Subject: Left above-knee leg prosthesis for our catalogue

We machine precision parts for orthopaedic workshops and sell to them by catalogue. Fitters keep asking for one complete left above-knee leg prosthesis, from socket to foot, instead of parts from five suppliers. We expect to sell 1,000 a year. It should sit in the middle of the market on price.

The wearers weigh up to 125 kg and walk every day, in rain, sweat and road dust. They can't count on charging anything. If weight comes onto a bent knee, it must not give way: it has to hold 50 Nm with the full body weight on it. The knee must bend at least 135 degrees for kneeling. To change a shoe or sit cross-legged, the wearer must be able to turn the shin right round without tools, and it must lock again in the same position. The fitter has to set the resistance of the swing separately for bending and straightening.

Many of these wearers have long stumps, so allow at most 125 mm from the end of the stump to the knee's axis. For the first leg, the axis is 455 mm above the floor and the shoe is 265 mm long inside. Each socket follows a scan of its wearer. The whole leg should weigh 3.1 kg.

Parts must interchange with the modular system that fitters already stock: four-sided pyramids, 16 mm across the tip on a dome of 25 mm radius, and a 34 mm shin tube. Allow at least 6 degrees of tilt each way at every pyramid. The leg will be tested to ISO 10328 for this body mass.

Two limits on our side: we can't lay up fibre laminates, and we have no source of high-strength titanium.

## Design

**What the leg has to carry**

- Standing: 125 kg × 9.81 = 1,226 N.
- Forefoot: the same force at the ball, 114 mm ahead of the shin's axis, bends the ankle with 140 Nm. Higher up the force leans back toward the hip. At the adapters above the knee I take 80 mm, or 98 Nm.
- Twist: a quarter of the weight sideways at the ball gives 1,226 × 0.25 × 0.114 = 35 Nm.
- Bent knee: 50 Nm under 1,226 N.

**Decisions**

1. **A brake closed by body weight keeps the knee safe.** Safety by geometry alone would need the axis 50 / 1,226 = 41 mm behind the load line, and the wearer could hardly start a step. Swing damping can't do it either, as decision 3 shows. So the axis sits only 12 mm back, and a slit bronze bush in a steel clamp grips a 20 mm shaft.

2. **The clamp multiplies the load.** The head hinges on the clamp 23.5 mm ahead of the knee axis and presses the jaw 9.5 mm behind that hinge. The moment is 1,226 N × 23.5 mm + 50 Nm, less 5 Nm from the brake spring, so the jaw gets 74 Nm / 9.5 mm = 7.8 kN. I estimate that it then holds from a friction of 0.12.
   - The spring gives 103 N at 40.5 mm from the hinge, so the head starts to tip at about 180 N through the axis. With the idle travel used up it gives 126 N, which is the 5 Nm above.
   - A fine screw sets 1 degree of idle travel and takes up wear.
   - Once grease gets in, bronze on steel can fall to a friction of about 0.1, and the knee could give way. Before release the brake needs a thicker shaft or more leverage, worked out from the lowest friction measured wet and greasy.
   - Two 6 mm keys pass the torque to the knee body. Each bears on 2.7 × 5.4 mm of its ear, at about 160 MPa. A stumble can multiply that, so the body is aluminium 7075-T6.

3. **Air controls the swing.** It needs no charging, and a small leak makes no mess, as oil would. The 30 mm bore is cut in the knee body, which saves a separate cylinder. Two struts drive the piston through 26 mm.
   - A fast step with a valve shut can reach 20 bar: 1.4 kN on the piston, or about 31 Nm at the straight knee. That is below 50 Nm, and the lever vanishes near 90 degrees, so damping can't replace the brake.
   - The struts push sideways with up to 1.1 kN. An acetal shoe in a 25 mm guide takes this at about 3 MPa, so the rod and its seal don't have to.
   - One needle throttles each direction. A sprung ball lets air back into each chamber.
   - The return spring gives 80 N, or 1.8 Nm at the straight knee, and has almost no lever when the wearer sits.

4. **The shin turns above the knee.** A turntable below the knee would save height over it, but would turn only the foot; sitting cross-legged needs the knee to turn too. The turntable's bowl is also the receiver for the knee's pyramid, so it adds only 22 mm. From socket floor to knee axis the stack is 46 + 35.5 + 22 + 9.5 = 113 mm.
   - A threaded ring holds the turning flange down. At 98 Nm its thrust face sees about 45 MPa.
   - A sprung button with a tapered tooth finds the flange's single notch, without play. It takes 8 to 14 N to press.

5. **Pyramids and receivers are stainless 420, tempered.** High-strength titanium would be lighter, but can't be had. The knee's steel pyramid is pressed into an aluminium head that carries the dome.

6. **The foot has two steel forefoot leaves.** Laminate is ruled out unless we buy it in. The leaves are 4.76 and 6.35 mm thick and 45 mm wide at the root. Sharing 140 Nm by stiffness, the lower one takes 98 Nm on a section of 302 mm³, or about 325 MPa. One leaf of equal stiffness would be 7.1 mm thick and lighter, but would see 366 MPa and leave nothing behind it if it cracked.
   - Both are 42CrMo4, tempered to 48 HRC. They taper toward the toes, where the bending falls.
   - The upper leaf slides on a bronze plate at the toes, so it doesn't shear the toe bolts.
   - A rubber wedge takes heel strike: 1,226 N on its narrowest 19 × 28 mm is 2.3 MPa.

7. **The shin tube is 34 × 2 mm aluminium 7075-T6.** 140 Nm on a section of 1,520 mm³ gives 92 MPa, and the weight adds 6. It is cut to length for each wearer.

8. **The socket stands on its anchor.** Its neck rests on the steel plate and three arms pass through it into poured resin. Weight and twist go through form, and the glue only helps.

**Making 1,000 a year**

- Socket: printed in PETG from the wearer's scan, since each is a one-off; 3 mm wall, 4 mm at the brim, solid neck.
- Knee body: forged with 3 degrees of draft, then bored. A billet would weigh at least 1.5 kg for a largely hollow part.
- Knee head and brake clamp: milled. The clamp's bores and faces are ground after tempering.
- Pins, rod, receivers, pyramids and cylinder ends: turned. Hard running faces are ground.
- Anchor: investment cast, because its arms stand up from a plate; then bored and tapped.
- Struts, spacer, wear plate and the foot's springs: laser cut. The springs are then curved and hardened.
- Socket floor, extension pad and shell cap: injection moulded. Foot shell and sole: foamed in moulds. Wedge: moulded rubber.
- Bought: set screws, bolts, wrapped bushes, O-rings, valve balls, suction valve and sock. There are no cables or hoses.

**Assembly, from the knee outward**

1. Bond the extension pad into the body. Push in the crosshead with its shoe, add the struts and wrist pin, and close the pin's hole with its plug.
2. Fit the cylinder cap, then piston and rod, return spring, base and needles.
3. Build the clamp into the head, lower the head over the body's ears and press in the shaft with its keys. Fit the end caps and strut pins.
4. Bond the receiver to the tube and clamp the tube in the knee.
5. Bolt the foot together, pull on sock and shell, bond the sole, snap in the cap and mount the foot.
6. Add the turntable, then the socket with its anchor, floor and resin.
7. Align the leg, then set the brake and both needles.

Adjustment needs only hexagon keys: 4 mm for the pyramids and the tube clamp, 5 mm for the brake's threshold, 3 mm for its play and 2 mm for the needles, which are reached from behind.

**Check against the brief**

| Target | Verdict |
|---|---|
| 125 kg, ISO 10328 | Missed in full flexion, where I expect the ears' roots to yield; otherwise to be tested, above all in cycling, once the sums above are redone with the standard's forces, which exceed body weight |
| 50 Nm on a bent knee | Missed once grease gets in; otherwise to be tested, as it hangs on the lining's friction |
| Bend of 135° | 150° as drawn; to be checked again once the ears' roots are thickened |
| Shin turns right round, locks in one place | Met: 360°, one notch |
| Swing set separately each way | Met: two needles; damping values to be tested |
| No charging | Met: no electrical parts |
| Stump to axis, 125 mm | Met: 113 mm |
| Axis at 455 mm | Met: 455 mm |
| Shoe 265 mm inside | Met: foot about 252 mm |
| Standard pyramids and tube | Met: 16 mm across the tip, dome of 25 mm radius, 34 mm tube |
| Tilt of 6° | Met: 7° at all three pyramids |
| 3.1 kg | Missed: I estimate about 4.0 kg, to be weighed |
| Rain, sweat, dust | To be tested; the shaft keys, thrust washers and return spring are bare steel, and the brake clamp and its pressure pad are only blackened; all first need a rustproof finish or stainless steel |
| Middle price | Not costed; parts and assembly must be priced for 1,000 a year before release |

**Weak spots**

- The steel in foot and adapters causes most of the excess mass. A question to you: is about 4.0 kg acceptable, or should we buy in laminate forefoot springs, which would cost more and save less than 0.5 kg of the 0.9 kg? Even with those springs, more than 0.4 kg would still have to come out of the adapters, knee and socket to reach 3.1 kg.
- The forefoot is stiff: an estimated 4.5 mm of give at the ball under full weight. Softer steel leaves would be overstressed.
- The brake lets go as the leg is unloaded, not under full load on the forefoot.
- If the wearer sits back hard on the heels, about 165 Nm on the flexion stop, I expect the roots of the body's ears to yield locally. Before release they must be thickened until they stay elastic under that load, by an amount still to be worked out; this may cost some of the 15° of bend that we have to spare. The model still lacks both this thickening and the brake's thicker shaft or added leverage.

design.py (build123d, millimetres) builds the pieces and their assembly, and ends with product, the parts list, where each made piece names the folder of its shop programs. Its other words: bodies: what moves as one, the first standing still; joins: how the copies of a body hold; joints: a tree, each at 0 in the pose drawn; after: joints that move first; holds_by: the pair that keeps a setting, or hand, or load; lifted: off the floor for this move; flexible: thin and springy; stops: copies that meet at the end of a range; loops: pins that close a linkage; springs: their two ends; order: each copy with the way it comes from, and how far; show: about six seconds of the product at work; stands: false if it is held, hung or bolted down; mounted: what a wall, door or bench holds; comes_out: pulls right out; tube: a soft hose that may be pinched shut; in_place: wound, tied or threaded where it sits; carries: the load of its use; yearly: how many are made in a year; spec: the ratings, loads, sizes and flows of such a product; drives: what moves each axis. Part 1 of 3:

FILE: design.py
"""Left above-knee leg prosthesis: socket, rotation adapter, brake knee with air damper, shin tube and spring foot."""

import functools
import math

from build123d import *


# The load line is the z axis and the toes point to -x. A turned section lists (radius, z) corners;
# a third number reaches that corner on an arc of that radius. A groove is (floor radius, lower z, width).
UP = (Align.CENTER, Align.CENTER, Align.MIN)
DOWN = (Align.CENTER, Align.CENTER, Align.MAX)
BREAK = 0.5  # edge chamfer
PLAY = 0.04  # running clearance, taken off the shaft
PRESS = 0.02  # a hole for a pressed m6 pin is reamed that much under
RELIEF = 0.9  # width of a fine thread's relief groove

# Stations above the floor
ANKLE_Z = 103.5  # centre of the foot's dome
KNEE_Z = 455
KNEE_SETBACK = 12  # knee axis behind the load line
KNEE_DOME_Z = 464.5
ROTATOR_RISE = 22  # system height of the rotation adapter
ANCHOR_Z = 522
KNEE_RANGE = 150
BRAKE_RANGE = 1  # idle travel, as the play screw is set
ALIGN_RANGE, TWIST_RANGE = 7, 5  # of a loosened pyramid

# Four-sided pyramid and receiver of the modular prosthetic system, measured from the centre of the dome
DOME_R = 25
PYRAMID_FOOT, PYRAMID_TOP, PYRAMID_ROOT_R = 22.3, 34.5, 2.8
PYRAMID_WIDTH = 16
PYRAMID_ANGLE = 14
PYRAMID_CORNER_R = 9.8
DOME_EDGE_R = 18
RIM_Z = 19
RECEIVER_R = 13
SET_SCREW_D, SET_SCREW_Z = 8, 29
SET_SCREW_SHORT, SET_SCREW_LONG = 14, 16
SET_SCREW_TIP = PYRAMID_WIDTH / 2 - (PYRAMID_TOP - SET_SCREW_Z) * math.tan(math.radians(PYRAMID_ANGLE))
SET_SCREW_ANGLES = (0, 90, 180, 270)


def on_dome(known):
    """The dome's height at a radius, or its radius at a height."""
    return math.sqrt(DOME_R**2 - known**2)


PYRAMID_POST = [(PYRAMID_CORNER_R, PYRAMID_TOP - 2.5), (PYRAMID_CORNER_R - 1, PYRAMID_TOP), (0, PYRAMID_TOP)]
PYRAMID_CROWN = [(PYRAMID_CORNER_R, on_dome(PYRAMID_CORNER_R), -DOME_R), *PYRAMID_POST]
RECEIVER_SEAT = [(RECEIVER_R, on_dome(RECEIVER_R)), (on_dome(RIM_Z), RIM_Z, DOME_R)]

# Socket, from the end of its neck. Rows: z, front, back, outer side, inner side, fullness
SOCKET_WALL, BRIM_WALL = 3, 4  # the wall thickens into the bowl, and into a band that stiffens the brim
SOCKET_ROWS = [
    (0, -31, 33, -32, 32, 2), (7, -33, 34, -33, 33, 2), (15, -36, 35, -35, 35, 2), (22, -41, 35, -38, 37, 2),
    (31, -51, 36, -44, 41, 2), (39, -61, 40, -50, 47, 2), (47, -69, 45, -56, 52, 2), (56, -74, 49, -61, 56, 2),
    (68, -79, 54, -65, 59, 2.1), (82, -82, 59, -68, 61, 2.1), (98, -83, 63, -71, 62, 2.1), (128, -83, 71, -75, 63, 2.2),
    (176, -82, 82, -80, 64, 2.2), (226, -82, 91, -85, 65, 2.2), (268, -84, 100, -89, 66, 2.2), (302, -87, 108, -93, 68, 2.2),
    (332, -88, 114, -97, 70, 2.2), (360, -87, 117, -101, 72, 2.2), (400, -84, 118, -105, 74, 2.2),
]
SOCKET_BOWL = [(48, -41, 41, -41, 41, 2), (53, -53, 43, -48, 47, 2), (60, -64, 46, -55, 52, 2), (70, -73, 50, -61, 55, 2.1)]
SOCKET_BRIM = [  # angle from the back toward the inner side, height of the edge
    (-30, 322), (0, 320), (45, 317), (90, 314), (135, 325), (180, 339), (200, 346), (215, 357), (230, 377), (245, 393), (260, 397),
    (275, 392), (290, 373), (300, 353), (312, 334), (330, 322), (360, 320), (405, 317),
]
BOWL_LEVELS = (48, 51, 55, 60, 66, 74, 84, 96, 112, 132, 158, 186, 214, 242, 270, 298, 326)
SOCKET_LEVELS = (0, 5, 10, 15, 20, 25, 30, 36, 42, 48, 54, *BOWL_LEVELS[3:])
VALVE_D, VALVE_FLANGE, VALVE_AT = 18, 24, (-10, 62.8, 110)  # suction valve on the inner side
BOND = 0.15  # glue line at printed faces

# Three-arm lamination anchor, M36 x 1.5, from the underside of its plate
ANCHOR_R, ANCHOR_PLATE = 29, 7
ANCHOR_HUB_R, ANCHOR_HUB_TOP = 22, 10
ANCHOR_THREAD, ANCHOR_PITCH = 36, 1.5
ARM_WIDTH, ARM_THICKNESS, ARM_TOP, ARM_ANGLES = 16, 3, 45, (0, 120, 240)
ARM_HOLE_D, ARM_HOLES = 7, (29.5, 38.5)  # key the arms into the resin
LUG_DROP, LUG_BACK, LUG_HALF, LUG_ROOT = 2.5, -10, 7, -18.8
PINCH_AT, PINCH_SLIT, PINCH_D, PINCH_LENGTH = (-23.5, 2.5), 1.5, 5, 14
LEDGE_BORE_R, LEDGE_TOP = 16, 24  # the socket's neck stands on the plate with this ledge, and the arms pass through it
RESIN_R, RESIN_FLARE = 28, 31
FLOOR_R, FLOOR_RIM, FLOOR_TOP = 39, 51, SOCKET_BOWL[0][0] + ANCHOR_PLATE
RESIN_WALL = [(RESIN_R, LEDGE_TOP), (RESIN_R, RESIN_FLARE), (FLOOR_R + BOND, FLOOR_RIM - BOND)]
FLOOR_DISH_R, FLOOR_WALL = 80, 3
GATE_FLAT_X, RIM_DRAFT = FLOOR_R - 0.8, 0.05  # a flat on the rim keeps the gate's vestige off the socket's wall; the glue fills it
FLOOR_CENTRE = FLOOR_TOP + math.sqrt(FLOOR_DISH_R**2 - (FLOOR_R - 2) ** 2)
POUR_D, POUR_R = 4, 30  # between the arms: resin goes in at one hole, air leaves by the others
SKIRT_R, SKIRT_HALVES = 19.5, (0.8, 1.05)  # middle, and half the wall at the foot and at the root

# Socket receiver
STUD_FOOT, STUD_TOP = 34.5, 45.5
STUD_BORE_R, STUD_BORE_FOOT = 15, 37  # the stud is bored out above the set screws
SOCKET_RECEIVER_SECTION = [
    *RECEIVER_SEAT, (17.3, RIM_Z), (19, 26), (19, 30), (19.5, 30.5), (19.5, STUD_FOOT), (ANCHOR_THREAD / 2, STUD_FOOT),
    (ANCHOR_THREAD / 2, STUD_TOP - 1), (ANCHOR_THREAD / 2 - 1, STUD_TOP), (STUD_BORE_R + BREAK, STUD_TOP), (STUD_BORE_R, STUD_TOP - BREAK),
    (STUD_BORE_R, STUD_BORE_FOOT), (RECEIVER_R, STUD_BORE_FOOT - STUD_BORE_R + RECEIVER_R),
]
STUD_RELIEF = (16.9, STUD_FOOT, 2.65)

# Rotation adapter: bowl and ring from the centre of the knee's dome, pyramid from its own. All three are tempered steel, as the leg's whole bending crosses them
BOWL_R, BOWL_TOP = 24, 40
BOWL_FLOOR, FLANGE_THICKNESS, FLANGE_R = 31.2, 4, 20.4
ROOT_R, TOOL_R = 0.8, 0.4  # radii of the corners that the leg's bending crosses, and of the lesser ones
RING_FOOT = BOWL_FLOOR + FLANGE_THICKNESS + PLAY
RING_THREAD, RING_PITCH = 43, 0.75
BOWL_SECTION = [
    *RECEIVER_SEAT, (17.7, RIM_Z), (BOWL_R, 34.5, -22), (BOWL_R, 37), (23.2, BOWL_TOP, -6), (RING_THREAD / 2, BOWL_TOP), (RING_THREAD / 2, RING_FOOT + ROOT_R),
    (RING_THREAD / 2 - ROOT_R, RING_FOOT, ROOT_R), (FLANGE_R + PLAY, RING_FOOT), (FLANGE_R + PLAY, BOWL_FLOOR + TOOL_R), (FLANGE_R + PLAY - TOOL_R, BOWL_FLOOR, TOOL_R),
    (RECEIVER_R + 3, BOWL_FLOOR), (RECEIVER_R, BOWL_FLOOR - 2),
]
BOWL_RELIEF_R = RING_THREAD / 2 + 0.1  # the thread ends in a round undercut
RING_SECTION = [
    (DOME_EDGE_R + 0.1, RING_FOOT + 0.6), (DOME_EDGE_R + 0.7, RING_FOOT), (RING_THREAD / 2 - ROOT_R, RING_FOOT), (RING_THREAD / 2, RING_FOOT + ROOT_R),
    (RING_THREAD / 2, BOWL_TOP), (20.2, BOWL_TOP), (19.7, 38.5), (DOME_EDGE_R + 0.1, 38.5),
]
RING_NOTCH = (3.2, 1.2)  # width and depth, for a face spanner
FLANGE_FOOT = BOWL_FLOOR - ROTATOR_RISE
LOCK_GROOVE_R, LOCK_DEPTH = 17.2, 2
RECESS_R, RECESS_TOP = 8, 13.8  # room for the tilted pyramid below
LOCK_TOP, FLANGE_TOP = FLANGE_FOOT + LOCK_DEPTH, FLANGE_FOOT + FLANGE_THICKNESS
ROTOR_SECTION = [
    (0, RECESS_TOP), (RECESS_R, RECESS_TOP), (RECEIVER_R + 0.7, LOCK_TOP), (LOCK_GROOVE_R - TOOL_R, LOCK_TOP), (LOCK_GROOVE_R, LOCK_TOP - TOOL_R, TOOL_R),
    (LOCK_GROOVE_R, FLANGE_FOOT), (FLANGE_R - TOOL_R, FLANGE_FOOT), (FLANGE_R, FLANGE_FOOT + TOOL_R), (FLANGE_R, FLANGE_TOP), (DOME_EDGE_R + ROOT_R, FLANGE_TOP),
    (DOME_EDGE_R, FLANGE_TOP + ROOT_R, ROOT_R), (DOME_EDGE_R, on_dome(DOME_EDGE_R)), *PYRAMID_CROWN,
]
BUTTON_ANGLE, BUTTON_TRAVEL = 135, 3.4  # on the inner side; it frees the rim only when it is pressed below the bowl's face
BUTTON_WIDTH, BUTTON_FOOT, BUTTON_TOP, BUTTON_CORNER_R, BUTTON_LIFT = 9, 23.4, BOWL_FLOOR + LOCK_DEPTH - 0.1, 1.7, 0.12  # only its width is a close fit
BUTTON_FLOOR, BUTTON_LIP, BUTTON_FACE, BUTTON_BEVEL = LOCK_GROOVE_R - BUTTON_TRAVEL, FLANGE_R + BUTTON_TRAVEL + 0.1, 25.1, 0.8
BUTTON_Z, BUTTON_POCKET = (BUTTON_FOOT + BOWL_FLOOR) / 2, (5.6, 6.3)  # diameter and depth
TOOTH_WIDTH, TOOTH_LENGTH, TOOTH_TAPER = 5.2, 2.9, 4  # the spring wedges it into the notch, which leaves no play there

# Knee head, from the knee axis
LINE = -KNEE_SETBACK  # the load line
CHEEK_R, HEAD_TOP, HEAD_FRONT = 26, 25, -34.5
HEAD_TAPER, HEAD_TAPER_R, HEAD_CORNER, HEAD_FACE_HALF = -16, 45, (-32, 21), 17.5  # the cheeks curve in toward a chamfer at the front
HEAD_HALF, INNER_HALF = 24, 18.3
HEAD_BEVEL = 1.2
ROOF_Z, POCKET_FRONT, POCKET_R, LUG_Z = 17, -16.5, 5.6, -8
ROOF_BACK, TONGUE_HALF, TONGUE_FRONT, TONGUE_Z = 6.5, 5.4, 11.5, 12.5
SLOT_HALF, SLOT_FRONT, SLOT_BACK, SLOT_TOP, CORNER_R = 9.1, -32.5, 4, 21, 3.3
HEAD_POCKETS = [  # from below: front, back, half width, corner radius, ceiling
    (POCKET_FRONT, 2 * CHEEK_R, INNER_HALF, POCKET_R, TONGUE_Z), (POCKET_FRONT, TONGUE_FRONT, INNER_HALF, POCKET_R, ROOF_Z),
    (SLOT_FRONT, SLOT_BACK, SLOT_HALF, CORNER_R, SLOT_TOP),
]
CHEEK_HOLE_D = 26.5
TONGUE_SEAT = TONGUE_Z + 1  # of the brake spring
PIVOT_AT, PIVOT_D, PIVOT_LENGTH = (-23.5, 1), 8, 38  # goes in from the inner side
BUSH_D, PIVOT_BUSH_LENGTH, PIVOT_FLOOR = 10, 10, -19.8  # a bush in each lug, far apart against sideways moments
PIVOT_R, PULL_D, PULL_DEPTH = (PIVOT_D - PLAY / 2) / 2, 5, 6  # f7, as wrapped bushes need; a screw draws it out
PIVOT_SECTION = [
    (0, 0), (PIVOT_R - BREAK, 0), (PIVOT_R, 2 * BREAK), (PIVOT_R, PIVOT_LENGTH - BREAK), (PIVOT_R - BREAK, PIVOT_LENGTH), (0, PIVOT_LENGTH),
]
EYE_D = 2 * PIVOT_R - PRESS  # the plain pin is pressed into the clamp's eye

# The knee's dome is one with the head. The pyramid is pressed into it from below, and its flange lies in the slot, which squares it to the axis
DOME_HEIGHT = KNEE_DOME_Z - KNEE_Z
SHANK_D, SHANK_PRESS, CORE_FLANGE = 20, 0.04, (25, 2 * SLOT_HALF - PLAY)
SHANK_R, SHANK_FOOT, CORE_FOOT, CORE_BLANK_R = (SHANK_D + SHANK_PRESS) / 2, SLOT_TOP - DOME_HEIGHT, ROOF_Z - DOME_HEIGHT, 15.6
KNEE_PYRAMID_SECTION = [
    (0, CORE_FOOT), (CORE_BLANK_R, CORE_FOOT), (CORE_BLANK_R, SHANK_FOOT), (SHANK_R, SHANK_FOOT), (SHANK_R, PYRAMID_FOOT - 1.5),
    (PYRAMID_CORNER_R, PYRAMID_FOOT - BREAK), *PYRAMID_POST,
]
HEAD_DOME_SECTION = [
    (0, HEAD_TOP - DOME_HEIGHT), (DOME_EDGE_R, HEAD_TOP - DOME_HEIGHT), (DOME_EDGE_R, on_dome(DOME_EDGE_R)), (on_dome(PYRAMID_FOOT), PYRAMID_FOOT, -DOME_R),
    (0, PYRAMID_FOOT),
]

# Brake
SHAFT_D, LINING_D = 20, 23
CLAMP_HALF, CLAMP_TOP, CLAMP_BOTTOM = 9, 14.5, -23.5  # thin on top, to spring; thick below, where it carries the pull of the flexion stop
CLAMP_R = 16.5
NOSE_FRONT, NOSE_BOTTOM, NOSE_R, NOSE_BEVEL = -30.5, -8, 6.5, 1.2  # the bevel clears the round corners of the head's slot
HORN_FRONT, HORN_BACK, HORN_TOP = -28.8, LINE - CORE_FLANGE[0] / 2, 20.5  # under forefoot load it bears on the pyramid's flange, far from the pivot
NECK_R = 70  # the neck's underside bellies out where the key for the play screw passes
BRAKE_SLIT, LINING_SLIT, SLIT_BEND, SLIT_BEND_R = 2.5, 1.2, (-22, 10.5), 5  # the slit ends level with the axis, so the lining bears all round the jaw
TAIL_BACK, TAIL_TOP, TAIL_BOTTOM, TAIL_R, TAIL_ROOT_R = 23.8, 8, -13, 3, 9
# The play screw sets the idle travel and takes up wear; a nylon pellet in its thread keeps the setting. With its lever of 9.5 from the pivot,
# 50 Nm under 1226 N put 7.8 kN on the jaw, and the brake holds from a friction of 0.12
PLAY_SCREW_X, PLAY_SCREW_D, PLAY_PITCH, PLAY_SCREW_LENGTH, PLAY_THREAD_END, PLAY_KEY, PLAY_KEY_D = -14, 8, 1, 6.8, 7.6, 3, 3.7
PLAY_SOCKET_DEPTH, PELLET_D, PELLET_FLOOR, PELLET_Z = 2.4, 2.5, 2, -3.6
# The pressure pad swivels in the screw's cup, so that it lies flat on the pyramid's flange
SWIVEL_D, SWIVEL_THICKNESS, SWIVEL_R, CUP_DEPTH, SWIVEL_GAP = 11, 1.7, 4.76, 1.1, 0.4
SWIVEL_CENTRE = SWIVEL_R - CUP_DEPTH - SWIVEL_GAP - SWIVEL_THICKNESS  # of its ball, above its face
SWIVEL_SECTION = [
    (0, 0), (0, SWIVEL_CENTRE - SWIVEL_R), (math.sqrt(SWIVEL_R**2 - (SWIVEL_CENTRE + SWIVEL_THICKNESS) ** 2), -SWIVEL_THICKNESS, -SWIVEL_R),
    (SWIVEL_D / 2, -SWIVEL_THICKNESS), (SWIVEL_D / 2, -0.3), (SWIVEL_D / 2 - 0.3, 0),
]
SWIVEL_Z = ROOF_Z - (PLAY_SCREW_X - PIVOT_AT[0]) * math.tan(math.radians(BRAKE_RANGE)) + SWIVEL_CENTRE
PLAY_SCREW_TIP = SWIVEL_Z - SWIVEL_R + CUP_DEPTH
PLAY_SCREW_SECTION = [
    (0, -PLAY_SCREW_LENGTH), (PLAY_SCREW_D / 2 - 0.6, -PLAY_SCREW_LENGTH), (PLAY_SCREW_D / 2, 0.6 - PLAY_SCREW_LENGTH), (PLAY_SCREW_D / 2, -0.6),
    (PLAY_SCREW_D / 2 - 0.6, 0), (0, 0),
]
PELLET_R = PELLET_D / 2 + 0.05  # nylon, tight in a drilled hole
PELLET_LENGTH = math.sqrt(PLAY_SCREW_D**2 - PELLET_D**2) / 2 - PELLET_FLOOR  # it stands out to the thread's crest, and the jaw's thread squeezes it
LINING_PIN_D, LINING_PIN_LENGTH, LINING_PIN_TOP = 4, 6, -10.3
BRAKE_SPRING_X, BRAKE_SPRING_BORE = 17, 8.5
ADJUSTER_D, ADJUSTER_PITCH, ADJUSTER_LENGTH, ADJUSTER_TIP, ADJUSTER_THREAD_END = 10, 1.5, 8, -6.5, -3
ADJUSTER_MOUTH_D = 11  # counterbored through the tail's root, so that the thread starts on a flat
ADJUSTER_ROOM = ADJUSTER_THREAD_END - 1.5 * ADJUSTER_PITCH - ADJUSTER_TIP  # it goes in until it meets the thread's run-out; the spring then gives 150 N
LINING_SECTION = [
    (SHAFT_D / 2 + BREAK, -CLAMP_HALF), (LINING_D / 2 - 0.3, -CLAMP_HALF), (LINING_D / 2 - 0.015, 0.3 - CLAMP_HALF), (LINING_D / 2 - 0.015, CLAMP_HALF - 0.3),
    (LINING_D / 2 - 0.3, CLAMP_HALF), (SHAFT_D / 2 + BREAK, CLAMP_HALF), (SHAFT_D / 2, CLAMP_HALF - BREAK), (SHAFT_D / 2, BREAK - CLAMP_HALF),
]

# Knee shaft with DIN 6885 keyways, and the caps on its ends
EAR_INNER, EAR_OUTER, EAR_R = 9.6, 15, 14.5
SHAFT_HALF = EAR_OUTER
SHAFT_R = (SHAFT_D - PLAY) / 2
# The shaft is pressed into both ears. Its inner end, as thin as the drum, passes the outer ear and the lining; its outer end is a step thicker
SEAT_PRESS = 0.04
OUTER_SEAT_R, INNER_EAR_D = (SHAFT_D + SEAT_PRESS) / 2, 2 * SHAFT_R - SEAT_PRESS
END_SCREW_D, END_SCREW_LENGTH, END_SCREW_HEAD = 5, 20, 11.2
SHAFT_SECTION = [
    (END_SCREW_D / 2, -SHAFT_HALF), (SHAFT_R - BREAK, -SHAFT_HALF), (SHAFT_R, BREAK - SHAFT_HALF), (SHAFT_R, EAR_INNER - 0.3), (OUTER_SEAT_R, EAR_INNER),
    (OUTER_SEAT_R, SHAFT_HALF - 0.3), (OUTER_SEAT_R - 0.3, SHAFT_HALF), (END_SCREW_D / 2, SHAFT_HALF),
]
# Each ear's keyway points into its neck, and above the key's flanks it ends in a reamed round, which leaves no corner to crack from
KEY, KEY_LENGTH, KEY_FLOOR, KEY_TOP, KEY_ANGLE = 6, EAR_OUTER - EAR_INNER, 6.5, 12.2, 245
KEYWAY = KEY - PRESS  # P9: the keys are tight in shaft and ears
WASHER_D, WASHER_THICKNESS = 28, 0.5
CAP_D, CAP_THICKNESS, CAP_HUB_D = 29, 1.2, 22
CAP_HUB = HEAD_HALF + 0.35 - SHAFT_HALF
CAP_TOP = CAP_HUB + CAP_THICKNESS
AXIS_CAP_SECTION = [
    (2.75, 0), (CAP_HUB_D / 2 - 0.2, 0), (CAP_HUB_D / 2, 0.2), (CAP_HUB_D / 2, CAP_HUB), (CAP_D / 2, CAP_HUB), (CAP_D / 2, CAP_TOP - 0.7),
    (CAP_D / 2 - 0.7, CAP_TOP, -0.7), (END_SCREW_HEAD / 2, CAP_TOP), (2.75, CAP_TOP - END_SCREW_HEAD / 2 + 2.75),
]

# Struts, from the rear pins to the crosshead
CRANK_AT = (19.5, -3.5)
STRUT_LENGTH, STRUT_WIDTH, STRUT_THICKNESS, STRUT_EYE = 51, 10, 2.66, 5
EYE_BUSH_D, EYE_BUSH_LENGTH = 6.5, 3  # a bronze bush in each eye, greased with molybdenum paste
STRUT_INNER = EAR_OUTER + 0.3
EYE_BUSH_R = (EYE_BUSH_D + 1.5 * PRESS) / 2
EYE_BUSH_SECTION = [
    (STRUT_EYE / 2, -EYE_BUSH_LENGTH / 2), (EYE_BUSH_R, -EYE_BUSH_LENGTH / 2), (EYE_BUSH_R, EYE_BUSH_LENGTH / 2 - 0.3), (EYE_BUSH_R - 0.15, EYE_BUSH_LENGTH / 2),
    (STRUT_EYE / 2, EYE_BUSH_LENGTH / 2),
]
CROSSHEAD_Z = CRANK_AT[1] - math.sqrt(STRUT_LENGTH**2 - (CRANK_AT[0] - LINE) ** 2)
STROKE = CROSSHEAD_Z + math.sqrt((math.hypot(*CRANK_AT) + STRUT_LENGTH) ** 2 - LINE**2)
JOURNAL_R = (STRUT_EYE - PLAY) / 2
PIN_HEAD_D, PIN_HEAD, PIN_THREAD, PIN_KEY = 8, 1.5, 6, 3
FINE_PITCH = 0.5
PIN_SHOULDER, PIN_TIP = INNER_HALF - HEAD_HALF, STRUT_INNER - HEAD_HALF
PIN_HEAD_SECTION = [(PIN_THREAD / 2, -PIN_HEAD), (PIN_HEAD_D / 2, -PIN_HEAD), (PIN_HEAD_D / 2, -0.3), (PIN_HEAD_D / 2 - 0.3, 0), (0, 0)]
STRUT_PIN_SECTION = [
    (0, PIN_TIP), (JOURNAL_R - 0.3, PIN_TIP), (JOURNAL_R, PIN_TIP + 0.3), (JOURNAL_R, PIN_SHOULDER), (PIN_THREAD / 2, PIN_SHOULDER + BREAK), *PIN_HEAD_SECTION,
]
PIN_RELIEF = (PIN_THREAD / 2 - 0.35, -PIN_HEAD - RELIEF, RELIEF)
PIN_SOCKET_DEPTH = 2.5

# The crosshead's shoe slides in a guide bore above the cylinder and takes the struts' side thrust; the guide's top from the knee axis, the crosshead's heights from the wrist pin
GUIDE_R, GUIDE_DRILL, GUIDE_TOP, SHOE_PLAY = 12.5, 24.5, -37, 0.14
CROSSHEAD_R, CROSSHEAD_FOOT, CROSSHEAD_TOP = 9, -9.5, 5
CROSSHEAD_SECTION = [
    (0, CROSSHEAD_FOOT), (CROSSHEAD_R - BREAK, CROSSHEAD_FOOT), (CROSSHEAD_R, CROSSHEAD_FOOT + BREAK), (CROSSHEAD_R, CROSSHEAD_TOP - BREAK),
    (CROSSHEAD_R - BREAK, CROSSHEAD_TOP), (0, CROSSHEAD_TOP),
]
SHOE_R, SHOE_BORE_R = GUIDE_R - SHOE_PLAY / 2, CROSSHEAD_R + PLAY / 2
SHOE_SECTION = [
    (SHOE_BORE_R, CROSSHEAD_FOOT), (SHOE_R - BREAK, CROSSHEAD_FOOT), (SHOE_R, CROSSHEAD_FOOT + BREAK), (SHOE_R, CROSSHEAD_TOP - BREAK),
    (SHOE_R - BREAK, CROSSHEAD_TOP), (SHOE_BORE_R, CROSSHEAD_TOP),
]
WRIST_HALF = INNER_HALF - 0.2  # it goes in through a tapped hole in the body's inner side, which a plug then shuts flush with the wall
PLUG_TOP = 23.1
PLUG_TIP = INNER_HALF - PLUG_TOP
WRIST_PLUG_SECTION = [(0, PLUG_TIP), (PIN_THREAD / 2 - 0.35, PLUG_TIP), (PIN_THREAD / 2, PLUG_TIP + 0.35), *PIN_HEAD_SECTION]
WRIST_SECTION = [
    (0, -WRIST_HALF), (JOURNAL_R - 0.3, -WRIST_HALF), (JOURNAL_R, 0.3 - WRIST_HALF), (JOURNAL_R, WRIST_HALF - 0.3), (JOURNAL_R - 0.3, WRIST_HALF), (0, WRIST_HALF),
]

# Air cylinder, heights from the knee axis
BORE_R, ENTRY_R = 15, 15.4  # the wider entry lets the O-rings pass the cross holes uncut
CYLINDER_SEAL, PISTON_SEAL, ROD_SEAL, NEEDLE_SEAL = (26.5, 2), (27, 1.5), (7.8, 1.5), (4.3, 1.5)  # O-rings: bore and cord
SEAL_FLOOR, SEAL_WIDTH, SEAL_LAND = 13.3, 2.65, 1.2
COVER_TOP, COVER_THICKNESS = -83, 14
PISTON_TOP, PISTON_THICKNESS, PISTON_BOSS, PISTON_RECESS = -99, 7.5, 36, 2  # the boss guides the spring and fills dead room
BASE_TOP, BASE_PLUG, BASE_FLANGE, BASE_POCKET, BASE_LENGTH = -133.5, 12.5, 2, 48, 60
POCKET_D, CUP_R = 17, 10.5
PLUG_R, PISTON_R, BASE_R, BOSS_R = BORE_R - PLAY, BORE_R - 0.15, ENTRY_R - PLAY, 5.8
ENTRY_STEP, BASE_STEP = ENTRY_R - BORE_R, -5  # height of the cones where bore and base narrow, and the top of the base's
ENTRY_TOP = BASE_TOP + BASE_STEP
ROD_D, ROD_THREAD, ROD_SCREW_D, ROD_SCREW_LENGTH, ROD_TAP = 8, 6, 5, 50, 12
ROD_GAP = 0.3  # its shoulder stays clear of the crosshead, so that its tip clamps the wrist pin
ROD_R = (ROD_D - PLAY) / 2
ROD_LENGTH = CROSSHEAD_Z + CROSSHEAD_FOOT - ROD_GAP - PISTON_TOP + PISTON_RECESS
STUD_END = CROSSHEAD_Z - JOURNAL_R - PISTON_TOP + PISTON_RECESS
ROD_SECTION = [
    (0, 0), (ROD_R - BREAK, 0), (ROD_R, BREAK), (ROD_R, ROD_LENGTH - BREAK), (ROD_R - 0.2, ROD_LENGTH), (ROD_THREAD / 2, ROD_LENGTH),
    (ROD_THREAD / 2, STUD_END - 0.7), (ROD_THREAD / 2 - 0.7, STUD_END), (0, STUD_END),
]
ROD_RELIEF = (ROD_THREAD / 2 - 0.65, ROD_LENGTH, 1.5)
PISTON_FOOT = -PISTON_THICKNESS - PISTON_BOSS
PISTON_SECTION = [
    (2.75, PISTON_FOOT), (BOSS_R - 1, PISTON_FOOT), (BOSS_R, PISTON_FOOT + 2), (BOSS_R, -PISTON_THICKNESS),
    (PISTON_R - 0.2, -PISTON_THICKNESS), (PISTON_R, 0.2 - PISTON_THICKNESS), (PISTON_R, -0.2), (PISTON_R - 0.2, 0),
    (ROD_D / 2, 0), (ROD_D / 2, -PISTON_RECESS), (2.75, -PISTON_RECESS),
]
PISTON_GROOVE = (13.67, -3, 2)  # a light squeeze, so that the seal drags little
BAND_WIDTH, BAND_THICKNESS = 2.5, 1.55  # guide ring to ISO 10766; it keeps the piston off the bore
BAND_GROOVE = (BORE_R - BAND_THICKNESS - PLAY, -6.6, 2.65)
ROD_BUSH_LENGTH = 8
COVER_SECTION = [
    (ROD_D / 2 + 0.1, -COVER_THICKNESS), (PLUG_R - 0.3, -COVER_THICKNESS), (PLUG_R, 0.3 - COVER_THICKNESS), (PLUG_R, -BREAK), (PLUG_R - BREAK, 0),
    (BUSH_D / 2 + 0.3, 0), (BUSH_D / 2, -BREAK), (BUSH_D / 2, -ROD_BUSH_LENGTH), (ROD_D / 2 + 0.1, -ROD_BUSH_LENGTH),
]
COVER_GROOVE = (SEAL_FLOOR, SEAL_LAND - COVER_THICKNESS, SEAL_WIDTH)
ROD_SEAL_GROOVE = (5.3, 2 - COVER_THICKNESS, 2)
PLENUM_RS, PLENUM_DEPTH = (5.9, 12.7), 2  # inlet and vent open into this ring, under the felt
FILTER_D, FILTER_BORE, FILTER_THICKNESS, FILTER_SEAT_D = 26.4, 8.5, 3, 26.5
TUBE_D, TUBE_WALL = 34, 2  # 34 mm tube of the modular prosthetic system
BASE_SECTION = [
    (0, -BASE_LENGTH), (CUP_R - 1, -BASE_LENGTH), (CUP_R, 1 - BASE_LENGTH), (CUP_R, -BASE_PLUG - BASE_FLANGE), (TUBE_D / 2 - 0.1, -BASE_PLUG - BASE_FLANGE),
    (TUBE_D / 2 - 0.1, -BASE_PLUG), (BASE_R, -BASE_PLUG), (BASE_R, BASE_STEP - ENTRY_STEP), (PLUG_R, BASE_STEP), (PLUG_R, -0.3), (PLUG_R - 0.3, 0),
    (POCKET_D / 2 + BREAK, 0), (POCKET_D / 2, -BREAK), (POCKET_D / 2, -BASE_POCKET), (0, -BASE_POCKET),
]
BASE_GROOVE = (SEAL_FLOOR, -SEAL_LAND - SEAL_WIDTH, SEAL_WIDTH)
COVER_PORT, BASE_PORT = -6, -8  # height of needle and grub screw below each top face
GRUB_D, GRUB_LENGTH, GRUB_TIP = 5, 8, 12.5

# Throttle needles and inlet valves, radii from the cylinder's axis; each needle's thread and seat are cut in one clamping of its plug
ORIFICE_D, ORIFICE_R, ORIFICE_END, THROAT_THREAD_R, VENT_D, VENT_R, PORT_R = 2, 10.2, 6.3, 11, 1.6, 11.4, 7.6
NEEDLE_TURNS = 1.5  # open, as delivered: a gap of 0.16 square millimetres
NEEDLE_THREAD, NEEDLE_TIP_D, NEEDLE_STEM_D, NEEDLE_LEAD, NEEDLE_ANGLE, NEEDLE_KEY = 5, 1.92, 2.06, 0.2, 2, 2  # shut, the tip stays 0.35 outside the spring's pocket
NEEDLE_STEM, NEEDLE_NECK, NEEDLE_LENGTH, NEEDLE_WELL_D, NEEDLE_WELL_R = 2.8, 10, 14.7, 7, 18.2
WELL_LEAD_ANGLE, WELL_LEAD_RS, WELL_LEAD = 20, (24.7, 22.9), 2.8  # ISO 3601-2 lead-in for the O-ring: where it starts in each well, and its run out through the forged skin
WELL_MOUTH_R = NEEDLE_WELL_D / 2 + WELL_LEAD * math.tan(math.radians(WELL_LEAD_ANGLE))


def on_taper(d):
    """How far from its tip the needle is that thick."""
    return NEEDLE_LEAD + (d - NEEDLE_TIP_D) / 2 / math.tan(math.radians(NEEDLE_ANGLE))


NEEDLE_TIP_R = ORIFICE_R - on_taper(ORIFICE_D) + NEEDLE_TURNS * FINE_PITCH
NEEDLE_SECTION = [
    (0, 0), (NEEDLE_TIP_D / 2 - NEEDLE_LEAD, 0), (NEEDLE_TIP_D / 2, NEEDLE_LEAD), (NEEDLE_STEM_D / 2, on_taper(NEEDLE_STEM_D)), (NEEDLE_STEM_D / 2, NEEDLE_STEM),
    (NEEDLE_THREAD / 2 - 0.35, NEEDLE_STEM), (NEEDLE_THREAD / 2, NEEDLE_STEM + 0.35), (NEEDLE_THREAD / 2, NEEDLE_NECK), (NEEDLE_WELL_D / 2 - 0.1, NEEDLE_NECK),
    (NEEDLE_WELL_D / 2 - 0.1, NEEDLE_LENGTH - 0.2), (NEEDLE_WELL_D / 2 - 0.3, NEEDLE_LENGTH), (0, NEEDLE_LENGTH),
]
NEEDLE_RELIEF = (NEEDLE_THREAD / 2 - 0.35, NEEDLE_NECK - RELIEF, RELIEF)
NEEDLE_GROOVE = (2.25, NEEDLE_NECK + 0.7, 2)  # its O-ring keeps dirt out and the setting from creeping
NEEDLE_SOCKET_DEPTH = 2
INLET_R, INLET_D, INLET_DEPTH, INLET_PORT_D, INLET_THREAD, INLET_TAP, INLET_LENGTH = 9.3, 4.5, 11, 2, 5, 5, 12
SEAT_BORE, SEAT_SHANK, SEAT_HEAD, SEAT_HEAD_D, SEAT_SLOT, BALL_D = 2.5, 4, 1.8, 6.5, 0.8, 3.5
SEAT_SECTION = [
    (SEAT_BORE / 2, -SEAT_SHANK), (INLET_THREAD / 2 - 0.35, -SEAT_SHANK), (INLET_THREAD / 2, 0.35 - SEAT_SHANK), (INLET_THREAD / 2, 0),
    (SEAT_HEAD_D / 2, 0), (SEAT_HEAD_D / 2, SEAT_HEAD - 0.3), (SEAT_HEAD_D / 2 - 0.3, SEAT_HEAD), (SEAT_BORE / 2, SEAT_HEAD),
]
SEAT_RELIEF = (INLET_THREAD / 2 - 0.35, -RELIEF, RELIEF)
BALL_DEPTH = SEAT_SHANK + math.sqrt(BALL_D**2 - SEAT_BORE**2) / 2

# Coil springs: wire, outside diameter, active coils, free length, fitted length
INLET_WIRE, INLET_COIL = 0.25, 3.2
INLET_SPRING_DEPTH = BALL_DEPTH + math.sqrt(BALL_D**2 - (INLET_COIL - 2 * INLET_WIRE) ** 2) / 2
INLET_SPRING = (INLET_WIRE, INLET_COIL, 9, 5.2, INLET_DEPTH - INLET_SPRING_DEPTH)
BUTTON_SPRING = (0.6, 5.4, 6, 14.4, BUTTON_POCKET[1] + BUTTON_TRAVEL)  # 8 N at rest, 14 N pressed
BRAKE_SPRING = (1.6, 8.2, 7, 23.2, TONGUE_SEAT - ADJUSTER_TIP)  # 100 N
RETURN_SPRING = (2, 16.4, 18, 102, PISTON_TOP - PISTON_THICKNESS - BASE_TOP + BASE_POCKET)  # 80 N with the knee straight

# Knee body, from the knee axis. Rows: z, front, back, half width, fullness in front and behind
BODY_ROWS = [
    (-189, -33.5, 9.5, 21.5, 2, 2), (-156, -33.5, 9.5, 21.5, 2, 2), (-125, -35, 11.5, 21.8, 2.2, 2.6), (-95, -36, 14, 22.4, 2.5, 4),
    (-62, -36.5, 16.5, 23, 2.8, 5), (-28, -37, 17, 23.5, 3, 5), (16, -37, 17, 23.5, 3, 5),
]
BODY_END, DRAFT = -186, 3
COLLAR_PROUD, COLLAR_TOP = 1.5, -155.5
TAB_TOP, TAB_X, TAB_HALVES = -117, -10.5, (9.5, 13.5)
CLAMP_LUG = (19.5, -156, -164, 11)  # back, top, where its slope ends, half width
CLAMP_AT, CLAMP_SEAT, CLAMP_SCREW_D, CLAMP_SCREW_LENGTH = (12, -173), 6, 5, 16  # tightened to 6 Nm
CLAMP_SLIT, SLIT_SAW_D, SLIT_SAW_AT = 2, 50, (27.5, -169)  # the slit runs out on the saw's arc
BOSS_TOP, BOSS_BACKS, BOSS_HALF = -130, (13, 11.5), 7
SHOULDER_R, LEDGE_Z = CHEEK_R + 2.1, -13
BROW = ((-37, -20.5), (-30, -5.5))  # the slope at the top of the front
PEAK_Z = -7  # the side walls run up under the head's chin
PAD_SKIN, PAD_HALVES, PAD_BACK, PAD_SEAT_BACK = 1.3, (10, 14), -18.5, -15
PAD_RIBS, PAD_RIB = (-16, -13, -10), 1.4
STOP_ANGLE, STOP_HALF, STOP_BACK = 1.5, 18, -23.7  # so far past straight the head lands on metal beside the pad
WINDOW_FLOOR, WINDOW_TOP, WINDOW_BOTTOM, COLUMN_HALF = -21, -32, -80, 6.5  # a window for each strut, and the back of the guide between them
FORK_FLOOR, FORK_BOTTOM = -27.5, -30
UNDERCUT_D, UNDERCUT_AT = 44, (-4, -22)  # room for the struts
STEM_BACK, STOP_R = 5.5, 2.1
BODY_POCKETS = [  # from behind: floor, outer side, inner side, bottom, top
    (STEM_BACK, -INNER_HALF, INNER_HALF, WINDOW_BOTTOM, -EAR_R - 2), (WINDOW_FLOOR, -INNER_HALF, -COLUMN_HALF, WINDOW_BOTTOM, WINDOW_TOP),
    (WINDOW_FLOOR, COLUMN_HALF, INNER_HALF, WINDOW_BOTTOM, WINDOW_TOP), (FORK_FLOOR, -EAR_INNER, EAR_INNER, FORK_BOTTOM, CHEEK_R),
]
TUBE_SEAT = BASE_TOP - BASE_PLUG

# Shin tube and its receiver
TUBE_FOOT, TUBE_SPIGOT = 37, 30
TUBE_LENGTH = KNEE_Z + TUBE_SEAT - BASE_FLANGE - ANKLE_Z - TUBE_FOOT
TUBE_SPIGOT_R = TUBE_D / 2 - TUBE_WALL - 0.05
SPIGOT_BORE_R, SPIGOT_TAPER = 13.9, 10  # the spigot thins as the tube takes over the bending
TUBE_RECEIVER_SECTION = [
    *RECEIVER_SEAT, (18.3, RIM_Z), (20, 25), (20, 31.5), (19.3, 32), (19.3, 35), (17.7, TUBE_FOOT), (TUBE_SPIGOT_R, TUBE_FOOT),
    (TUBE_SPIGOT_R, TUBE_FOOT + TUBE_SPIGOT - BREAK), (TUBE_SPIGOT_R - BREAK, TUBE_FOOT + TUBE_SPIGOT), (SPIGOT_BORE_R, TUBE_FOOT + TUBE_SPIGOT),
    (SPIGOT_BORE_R, TUBE_FOOT + SPIGOT_TAPER), (RECEIVER_R, TUBE_FOOT),
]

# Foot adapter and the leaves' tip, from the centre of the adapter's dome, and the base spring, from the floor
ADAPTER_R, ADAPTER_STEP = 21.3, -2.5
RAMP_R, RAMP_FOOT, RAMP_WALL = 20.5, -24.5, 3  # below its step the adapter runs on as a hollow ramp
RAMP_POCKETS, RAMP_CORNER_R = ((0, 6), (-5.5, 12)), 5.8  # back and ceiling of each step of the hollow, which stays clear of the leaf bolts
RAMP_FLAT, RAMP_CURVE = 28, 800  # so far from the leaves' tip their seat is flat; then it curves away, and they roll onto it under load
ADAPTER_SECTION = [
    (0, RAMP_FOOT), (RAMP_R, RAMP_FOOT), (RAMP_R, ADAPTER_STEP - ADAPTER_R + RAMP_R), (ADAPTER_R, ADAPTER_STEP), (ADAPTER_R, on_dome(ADAPTER_R)), *PYRAMID_CROWN,
]
LEAF_TIP, LEAF_SLOPE = (20, 14), 45

# The lower leaf carries the base spring. The upper one is not bolted at the toes: it slides on a wear plate, so it shears no bolt.
# The lower one is the main leaf, and the thinner upper one backs it; both are sized for a wearer of 125 kg to ISO 10328
LEAVES, LEAF_HALF, LEAF_BEND_R = (4.76, 6.35), 22.5, 52  # thickness of the upper and of the lower leaf
LEAF_TAPERS, LEAF_TOE_HALVES, LEAF_TOES, TOE_CORNER_R = ((58, 103), (58, 106)), (10, 16), (-105, -124), 5  # they narrow between these distances from the back end
LEAF_BLEND_R, LEAF_BLEND = 40, 6  # each taper runs out in this radius, within this length, so that it leaves no notch
SPACER, SPACER_HALF, SPACER_LENGTH = 1.52, 21.5, 58
SEAT_PLATE, SEAT_LENGTH = 4, 44  # the wedge's seat, which also clamps the leaves
SEAT_RIB, SEAT_RIB_HEIGHT, SEAT_ROOT_R = (21.5, 25.5), 14, 1.5  # rib and plate form a vee that the wedge's gable stands in
LEAF_STACK = sum(LEAVES) + SPACER + SEAT_PLATE
LEAF_BOLT_D, LEAF_BOLT_LENGTH, LEAF_BOLT_AT, LEAF_BOLT_Y, LEAF_BOLT_TAP = 8, 25, 13, 8.5, 12.5
KEEL_Z, SOCK = 8.5, 0.6  # underside of the base spring's toe, and thickness of the sock
KEEL, KEEL_TOE, KEEL_HEEL, KEEL_HALF, KEEL_CORNER_R = 3.42, -134, 47, 21, 14
KEEL_ARCH, KEEL_BEND_R, HEEL_BED = ((-76, KEEL_Z), (-20, 19), (24, 16)), 120, 56
KEEL_WAIST = [(-112, KEEL_HALF), (-88, 15), (-36, 15), (10, KEEL_HALF)]  # x and half width
WEAR_PLATE, WEAR_PLATE_ENDS, WEAR_PLATE_Z = 1.52, (-123, -97), KEEL_Z + KEEL + LEAVES[1]
TOE_BOLT_X, TOE_BOLT_Y, TOE_BOLT_D, TOE_BOLT_LENGTH = -114, 7, END_SCREW_D, 20
WEDGE_FEET, WEDGE_GABLE, WEDGE_RIDGE_R, WEDGE_HALF = (-2, 39), 13.5, 2.5, 14  # x on the base spring, and the length of each side of its gable

# Foot shell. Girths fan out from the toes to the ankle: instep (x, z), sole (x, z), outer and inner side,
# fullness above and below, how far the widest line sinks toward the sole and the crest moves inward, and the slant in plan
SHELL_TOP, MOUTH_Z = 92, 86
FOOT_ROWS = [
    (-162, 19, -162, 12, -10, 22, 2.2, 2.2, 0, 0, 0.45), (-152, 24, -152, 7, -28, 29, 2.4, 3, 0.1, 0.2, 0.45), (-134, 31, -134, 3, -44, 33, 2.7, 3.4, 0.2, 0.3, 0.25),
    (-108, 41, -105, 0, -54, 36, 2.4, 3.4, 0.35, 0.35, 0), (-88, 51, -68, 3, -49, 35, 2.2, 3.2, 0.35, 0.3, 0), (-77, 59, -30, 6, -39, 33, 2.1, 3, 0.3, 0.15, 0),
    (-70, 65, 8, 5, -35, 33, 2.2, 3, 0.2, 0.1, 0), (-65, 69, 42, 3, -34, 33, 2.2, 2.6, 0.1, 0.05, 0), (-61, 73, 63, 11, -34, 33, 2.2, 2.4, 0, 0, 0),
    (-58, 76, 68, 30, -34, 33, 2.2, 2.3, 0, 0, 0), (-54, 81, 64, 53, -33, 33, 2.1, 2.3, 0, 0, 0), (-50, 86, 59, 73, -33, 33, 2.1, 2.3, 0, 0, 0),
    (-46, SHELL_TOP, 56, SHELL_TOP, -33, 33, 2.1, 2.3, 0, 0, 0),
]
TOES = [  # tip (x, y, z), half width and half height behind it; root (x, y, z), half width and half height there
    ((-184, 21, 16), 12.5, 9.5, (-135, 21, 19), 13.5, 12.5), ((-182, -1, 12), 9, 6.5, (-138, 2, 18), 10.5, 12), ((-175, -14, 11), 9, 6, (-134, -10, 17), 10.5, 12.5),
    ((-164, -27, 11), 9, 6, (-129, -23, 16), 11, 12), ((-150, -38, 12), 8, 5.5, (-118, -40, 12), 12, 10),
]
TOE_SHAPE = [(0, 0.2), (0.1, 0.5), (0.3, 0.78), (0.6, 0.94), (1, 1)]  # distance from the tip in half widths, and size there
TOE_FULLNESS, TOE_SINK, NAIL_DEPTH, NAIL_SLOPE = 2.6, 24, 0.9, 17
SEAM, SEAM_WIDTH, SEAM_PROUD = [(-112, 10), (-84, 8), (-40, 11), (-20, 16), (0, 17.5), (28, 17.5), (72, 26)], 0.7, 0.3  # x and z of a fine bead round the sole
PIP_AT, PIP_R = (-88.5, -39, 33), 3.5  # a small moulded pip on the outer side, a ball that is sunk in the shell
ROOM_ROWS = [  # z, front, back, outer side, inner side, fullness
    (-2, -138.5, 51.5, -24, 24, 6), (14, -138, 51, -24, 24, 6), (20, -134, 51, -24, 24, 5.5), (26, -126, 50.5, -24, 24, 4.8), (32, -114, 49.5, -24, 24, 4),
    (40, -95, 48.5, -24, 24, 3.4), (52, -70, 48, -24, 24, 3.2), (64, -52, 48.2, -24, 24, 3.1), (76, -41, 49, -25.5, 25.5, 2.8),
    (MOUTH_Z, -40, 50, -28.5, 28.5, 2.2),
]
HEEL_LIP_X, HEEL_LIP_HALF, HEEL_LIP_FOOT, HEEL_LIP_TOP = KEEL_HEEL - 6, 10, KEEL_ARCH[-1][1] + KEEL + SOCK, 26  # the shell hooks over the base spring's heel
LID, LID_WALL, LID_GRIP = 3, 1.6, 0.3
LID_BEAD = [(0, 0), (3, 0), (3.3, 1.2), (4.3, 1.2), (6, 0)]  # depth under the shell's top, and how deep its groove is there
LID_OPENING = (-24, 41, 27, 18)  # front, back, half width, half width at the front

CLEARANCE = {4: 4.5, 5: 5.5, 6: 6.6, 8: 9}  # ISO 273 medium holes
CAP_SCREWS = {4: (7, 3), 5: (8.5, 4), 6: (10, 5), 8: (13, 6)}  # ISO 4762 head and key
FLANGE_NUT = (8, 5, 11.8)  # DIN 6923 M5: key, height, flange


def figure(corners, plane=Plane.XZ):
    """A closed sketch through corners."""
    with BuildSketch(plane) as sketch:
        with BuildLine():
            for start, end in zip(corners, [*corners[1:], corners[0]]):
                if len(end) > 2:
                    RadiusArc(start[:2], end[:2], end[2])
                else:
                    Line(start[:2], end[:2])
        make_face()
    return sketch.sketch


def rounded(corners, plane=Plane.XZ):
    """A closed sketch through corners (u, v, radius of that corner)."""
    with BuildSketch(plane) as sketch:
        Polygon(*(corner[:2] for corner in corners), align=None)
        for u, v, radius in corners:
            if radius:
                fillet(sketch.vertices().sort_by_distance((u, v, 0))[0], radius)
    return sketch.sketch


def groove_section(groove, open_to):
    floor, foot, width = groove
    return figure([(floor, foot), (open_to, foot), (open_to, foot + width), (floor, foot + width)])


def side(y):
    """The plane of the side view at y; it faces -y."""
    return Plane.XZ.offset(-y)


def radial(angle, radius, z):
    """A plane at that radius from the z axis, facing outward, with its y axis up."""
    return Plane(Rot(0, 0, angle) * Pos(radius, 0, z) * Plane.YZ.location)


def set_screw_place(angle, back=0):
    """On a pyramid's face, or so far back from it; z points outward."""
    return Rot(0, 0, angle) * Pos(SET_SCREW_TIP, 0, SET_SCREW_Z) * Rot(0, 90 + PYRAMID_ANGLE, 0) * Pos(0, 0, back)


def flow(rows, at):
    """The rest of the row whose first number is at, on curves that pass through the rows and never overshoot them."""
    rates = [[(v - u) / (b[0] - a[0]) for u, v in zip(a, b)] for a, b in zip(rows, rows[1:])]
    slopes = [rates[0], *([2 * p * q / (p + q) if p * q > 0 else 0 for p, q in zip(a, b)] for a, b in zip(rates, rates[1:])), rates[-1]]
    k = min(sum(row[0] <= at for row in rows[1:]), len(rows) - 2)
    step = rows[k + 1][0] - rows[k][0]
    t = (at - rows[k][0]) / step
    return [
        (1 + 2 * t) * (1 - t) ** 2 * a + t * (1 - t) ** 2 * step * p + t * t * (3 - 2 * t) * b + t * t * (t - 1) * step * q
        for a, b, p, q in zip(rows[k], rows[k + 1], slopes[k], slopes[k + 1])
    ][1:]


def oval(angle, fullness, opposite=None):
    """A point of the unit oval: fullness 2 is a circle, 6 nearly a square; opposite is the fullness at 180 degrees."""
    c, s = math.cos(math.radians(angle)), math.sin(math.radians(angle))
    n = fullness + ((opposite or fullness) - fullness) * (1 - math.sin(c * math.pi / 2)) / 2
    reach = (abs(c) ** n + abs(s) ** n) ** (-1 / n)
    return c * reach, s * reach


def between(low, high, unit):
    return (low + high) / 2 + (high - low) / 2 * unit


def hoop(point_at, count=24):
    """A smooth closed wire through point_at(angle), in four quarters."""
    spot, quarters = lambda angle: Vector(point_at(angle % 360)), []
    for start, pace in ((45, 1), (135, 2), (225, 1), (315, 2)):  # unlike paces keep a loft from choosing its own seams
        angles = [start + 360 * k / count for k in range(count // 4 + 1)]
        ways = [(spot(end + 1) - spot(end - 1)) / (2 * pace) for end in (start, start + 90)]
        quarters.append(Edge.make_spline([spot(angle) for angle in angles], ways, parameters=[pace * (angle - start) for angle in angles], scale=False))
    return Wire(quarters)


def level_point(rows, angle, z, inset=0):
    front, back, outer, inner, fullness = flow(rows, z)
    c, s = oval(angle, fullness)
    return Vector(between(front + inset, back - inset, c), between(outer + inset, inner - inset, s), z)


def socket_hoop(rows, level, inset=0):
    """A girth of the socket; toward the top it rises and falls with the brim."""
    follow = max(0, (level - 110) / (SOCKET_LEVELS[-1] - 110))
    return lambda angle: level_point(rows, angle, level + follow * (flow(SOCKET_BRIM, angle)[0] - SOCKET_LEVELS[-1]), inset)


def arm_holes():
    """Planes on the outer faces of the arms, facing outward."""
    return [radial(angle, ANCHOR_HUB_R + ARM_THICKNESS, z) for angle in ARM_ANGLES for z in ARM_HOLES]


def anchor_arms(room=0):
    """The three arms; with room, the slots that they pass through."""
    with BuildPart() as arms:
        with BuildSketch(Plane.XY.offset(ANCHOR_PLATE)):
            Circle(ANCHOR_HUB_R + ARM_THICKNESS + room)
            Circle(ANCHOR_HUB_R - room, mode=Mode.SUBTRACT)
            with PolarLocations(ANCHOR_HUB_R, len(ARM_ANGLES)):
                Rectangle(ANCHOR_HUB_R, ARM_WIDTH + 2 * room, mode=Mode.INTERSECT)
        extrude(amount=ARM_TOP - ANCHOR_PLATE)
    return arms.part


def make_socket():  # printed from the wearer's scan
    lining = [*SOCKET_BOWL, *((z, a + SOCKET_WALL, b - SOCKET_WALL, c + SOCKET_WALL, d - SOCKET_WALL, n) for z, a, b, c, d, n in SOCKET_ROWS if z > 90)]
    outside = [hoop(socket_hoop(SOCKET_ROWS, level), 36) for level in SOCKET_LEVELS]
    outer, inner = socket_hoop(SOCKET_ROWS, SOCKET_LEVELS[-1]), socket_hoop(lining, SOCKET_LEVELS[-1], BRIM_WALL - SOCKET_WALL)
    inside = [*(hoop(socket_hoop(lining, level), 36) for level in BOWL_LEVELS[:-1]), hoop(inner, 36)]
    roll = [
        hoop(lambda a: outer(a) + (inner(a) - outer(a)) * (1 - math.cos(t)) / 2 + Vector(0, 0, BRIM_WALL / 2 * math.sin(t)), 36)
        for t in (math.pi * k / 4 for k in (1, 2, 3))
    ]
    skin = [face for hoops in (outside, [outside[-1], *roll, inside[-1]], inside) for face in Shell.make_loft(hoops).faces()]
    hub_r = ANCHOR_HUB_R + 1  # clear of the hub's fillet; the roof over the hub slopes, so that it prints
    neck = [
        (0, ANCHOR_PLATE), (hub_r, ANCHOR_PLATE), (hub_r, ANCHOR_HUB_TOP), (LEDGE_BORE_R, ANCHOR_HUB_TOP + hub_r - LEDGE_BORE_R), (LEDGE_BORE_R, LEDGE_TOP),
        *RESIN_WALL, (FLOOR_R + BOND, FLOOR_TOP + 1), (0, FLOOR_TOP + 1),
    ]
    half, eaves = ARM_WIDTH / 2 + BOND, ANCHOR_HUB_TOP - ANCHOR_PLATE + ARM_THICKNESS
    gable = [(-half, 0), (half, 0), (half, eaves), (0, eaves + half), (-half, eaves)]
    with BuildPart() as socket:
        add(Solid(Shell([*skin, Face(outside[0]), Face(inside[0])])).fix())
        revolve(figure([(r, z - ANCHOR_PLATE) for r, z in neck]), Axis.Z, mode=Mode.SUBTRACT)
        with Locations((0, 0, -ANCHOR_PLATE)):
            add(anchor_arms(BOND), mode=Mode.SUBTRACT)
        for angle in ARM_ANGLES:  # the ledge spans each slot on a gable
            extrude(figure(gable, radial(angle, ANCHOR_HUB_R, 0)), amount=ANCHOR_HUB_R, dir=-radial(angle, 0, 0).z_dir, mode=Mode.SUBTRACT)
        with BuildSketch(side(VALVE_AT[1])):
            with Locations((VALVE_AT[0], VALVE_AT[2])):
                Circle(VALVE_D / 2 + BOND)
        extrude(amount=3 * SOCKET_WALL, both=True, mode=Mode.SUBTRACT)
    return socket.part


def floor_dish():
    return Pos(0, 0, FLOOR_CENTRE) * Rot(90, 0, 0) * Solid.make_sphere(FLOOR_DISH_R)


def make_socket_floor():
    """A dish that closes the socket; its skirt stands on the neck's ledge and keeps the resin out of the thread."""
    rim, under_r, (foot, root) = FLOOR_R, FLOOR_DISH_R + FLOOR_WALL, SKIRT_HALVES
    root_z = FLOOR_CENTRE - math.sqrt(under_r**2 - SKIRT_R**2)
    skirt = [(SKIRT_R - foot, LEDGE_TOP), (SKIRT_R + foot, LEDGE_TOP), (SKIRT_R + root, root_z + 1), (SKIRT_R - root, root_z + 1)]
    flat = [(GATE_FLAT_X - RIM_DRAFT, FLOOR_RIM), (rim, FLOOR_RIM), (rim, FLOOR_TOP), (GATE_FLAT_X, FLOOR_TOP)]
    with BuildPart() as floor:
        with Locations((0, 0, FLOOR_CENTRE)):
            Sphere(under_r, rotation=(90, 0, 0))
        split(bisect_by=Plane.XY.offset(FLOOR_RIM), keep=Keep.BOTTOM)
        with Locations((0, 0, FLOOR_RIM)):
            Cone(rim - RIM_DRAFT, rim, FLOOR_TOP - FLOOR_RIM, align=UP)
        extrude(figure(flat), amount=rim, both=True, mode=Mode.SUBTRACT)
        add(floor_dish(), mode=Mode.SUBTRACT)
        revolve(figure(skirt), Axis.Z)
        fillet(floor.edges().filter_by(GeomType.LINE, reverse=True).sort_by_distance((SKIRT_R, 0, root_z))[:2], 0.7)
        with PolarLocations(POUR_R, len(ARM_ANGLES), start_angle=ARM_ANGLES[1] / 2):
            Cylinder(POUR_D / 2, FLOOR_TOP, align=UP, mode=Mode.SUBTRACT)
    return floor.part


def anchor_casting(bore):
    with BuildPart() as casting:
        plate = [(0, 0, 0), (ANCHOR_R, 0, 0), (ANCHOR_R, ANCHOR_PLATE, 0), (ANCHOR_HUB_R, ANCHOR_PLATE, 0.8), (ANCHOR_HUB_R, ANCHOR_HUB_TOP, 0), (0, ANCHOR_HUB_TOP, 0)]
        revolve(rounded(plate), Axis.Z)
        with BuildSketch():
            Circle(ANCHOR_R)
            Circle(ANCHOR_HUB_R - 2, mode=Mode.SUBTRACT)
            with Locations((LUG_BACK, 0)):
                Rectangle(2 * ANCHOR_R, 2 * ANCHOR_R, align=(Align.MAX, Align.CENTER), mode=Mode.INTERSECT)
        extrude(amount=-LUG_DROP)
        with Locations([(LUG_ROOT, way * (LUG_HALF + ANCHOR_R / 2), 0) for way in (-1, 1)]):
            Box(ANCHOR_R, ANCHOR_R, 2 * ANCHOR_HUB_TOP, align=(Align.MAX, Align.CENTER, Align.CENTER), mode=Mode.SUBTRACT)
        add(anchor_arms())
        Cylinder(bore / 2, 4 * ANCHOR_HUB_TOP, mode=Mode.SUBTRACT)
    return casting.part


def make_anchor():
    with BuildPart() as anchor:
        add(anchor_casting(ANCHOR_THREAD))
        with Locations(arm_holes()):
            Cylinder(ARM_HOLE_D / 2, 4 * ARM_THICKNESS, mode=Mode.SUBTRACT)
        with Locations((-ANCHOR_HUB_R, 0, 0)):
            Box(ANCHOR_HUB_R, PINCH_SLIT, 4 * ANCHOR_HUB_TOP, mode=Mode.SUBTRACT)
        for d, way in ((CLEARANCE[PINCH_D], 1), (PINCH_D, -1)):
            with BuildSketch(Plane.XZ):
                with Locations(PINCH_AT):
                    Circle(d / 2)
            extrude(amount=way * LUG_HALF, mode=Mode.SUBTRACT)
    return anchor.part


def receiver(section):
    """A turned ring with the four inclined set screw holes."""
    with BuildPart() as ring:
        revolve(figure(section), Axis.Z)
        with Locations([set_screw_place(angle) for angle in SET_SCREW_ANGLES]):
            Cylinder(SET_SCREW_D / 2, DOME_R, align=UP, mode=Mode.SUBTRACT)
    return ring.part


def pyramid_flank(angle):
    """What is milled away beside one face of a pyramid; its root is round."""
    foot, head = (PYRAMID_WIDTH / 2 - (PYRAMID_TOP - z) * math.tan(math.radians(PYRAMID_ANGLE)) for z in (PYRAMID_FOOT, 2 * DOME_R))
    return rounded([(foot, PYRAMID_FOOT, PYRAMID_ROOT_R), (2 * DOME_R, PYRAMID_FOOT, 0), (2 * DOME_R, 2 * DOME_R, 0), (head, 2 * DOME_R, 0)], Plane.XZ.rotated((0, 0, angle)))


def pyramid(section):
    """A turned dome whose post is milled to the four undercut faces."""
    with BuildPart() as dome:
        revolve(figure(section), Axis.Z)
        for angle in SET_SCREW_ANGLES:
            extrude(pyramid_flank(angle), amount=DOME_R, both=True, mode=Mode.SUBTRACT)
    return dome.part


def make_socket_receiver():
    with BuildPart() as part:
        add(receiver(SOCKET_RECEIVER_SECTION))
        revolve(groove_section(STUD_RELIEF, DOME_R), Axis.Z, mode=Mode.SUBTRACT)
    return part.part
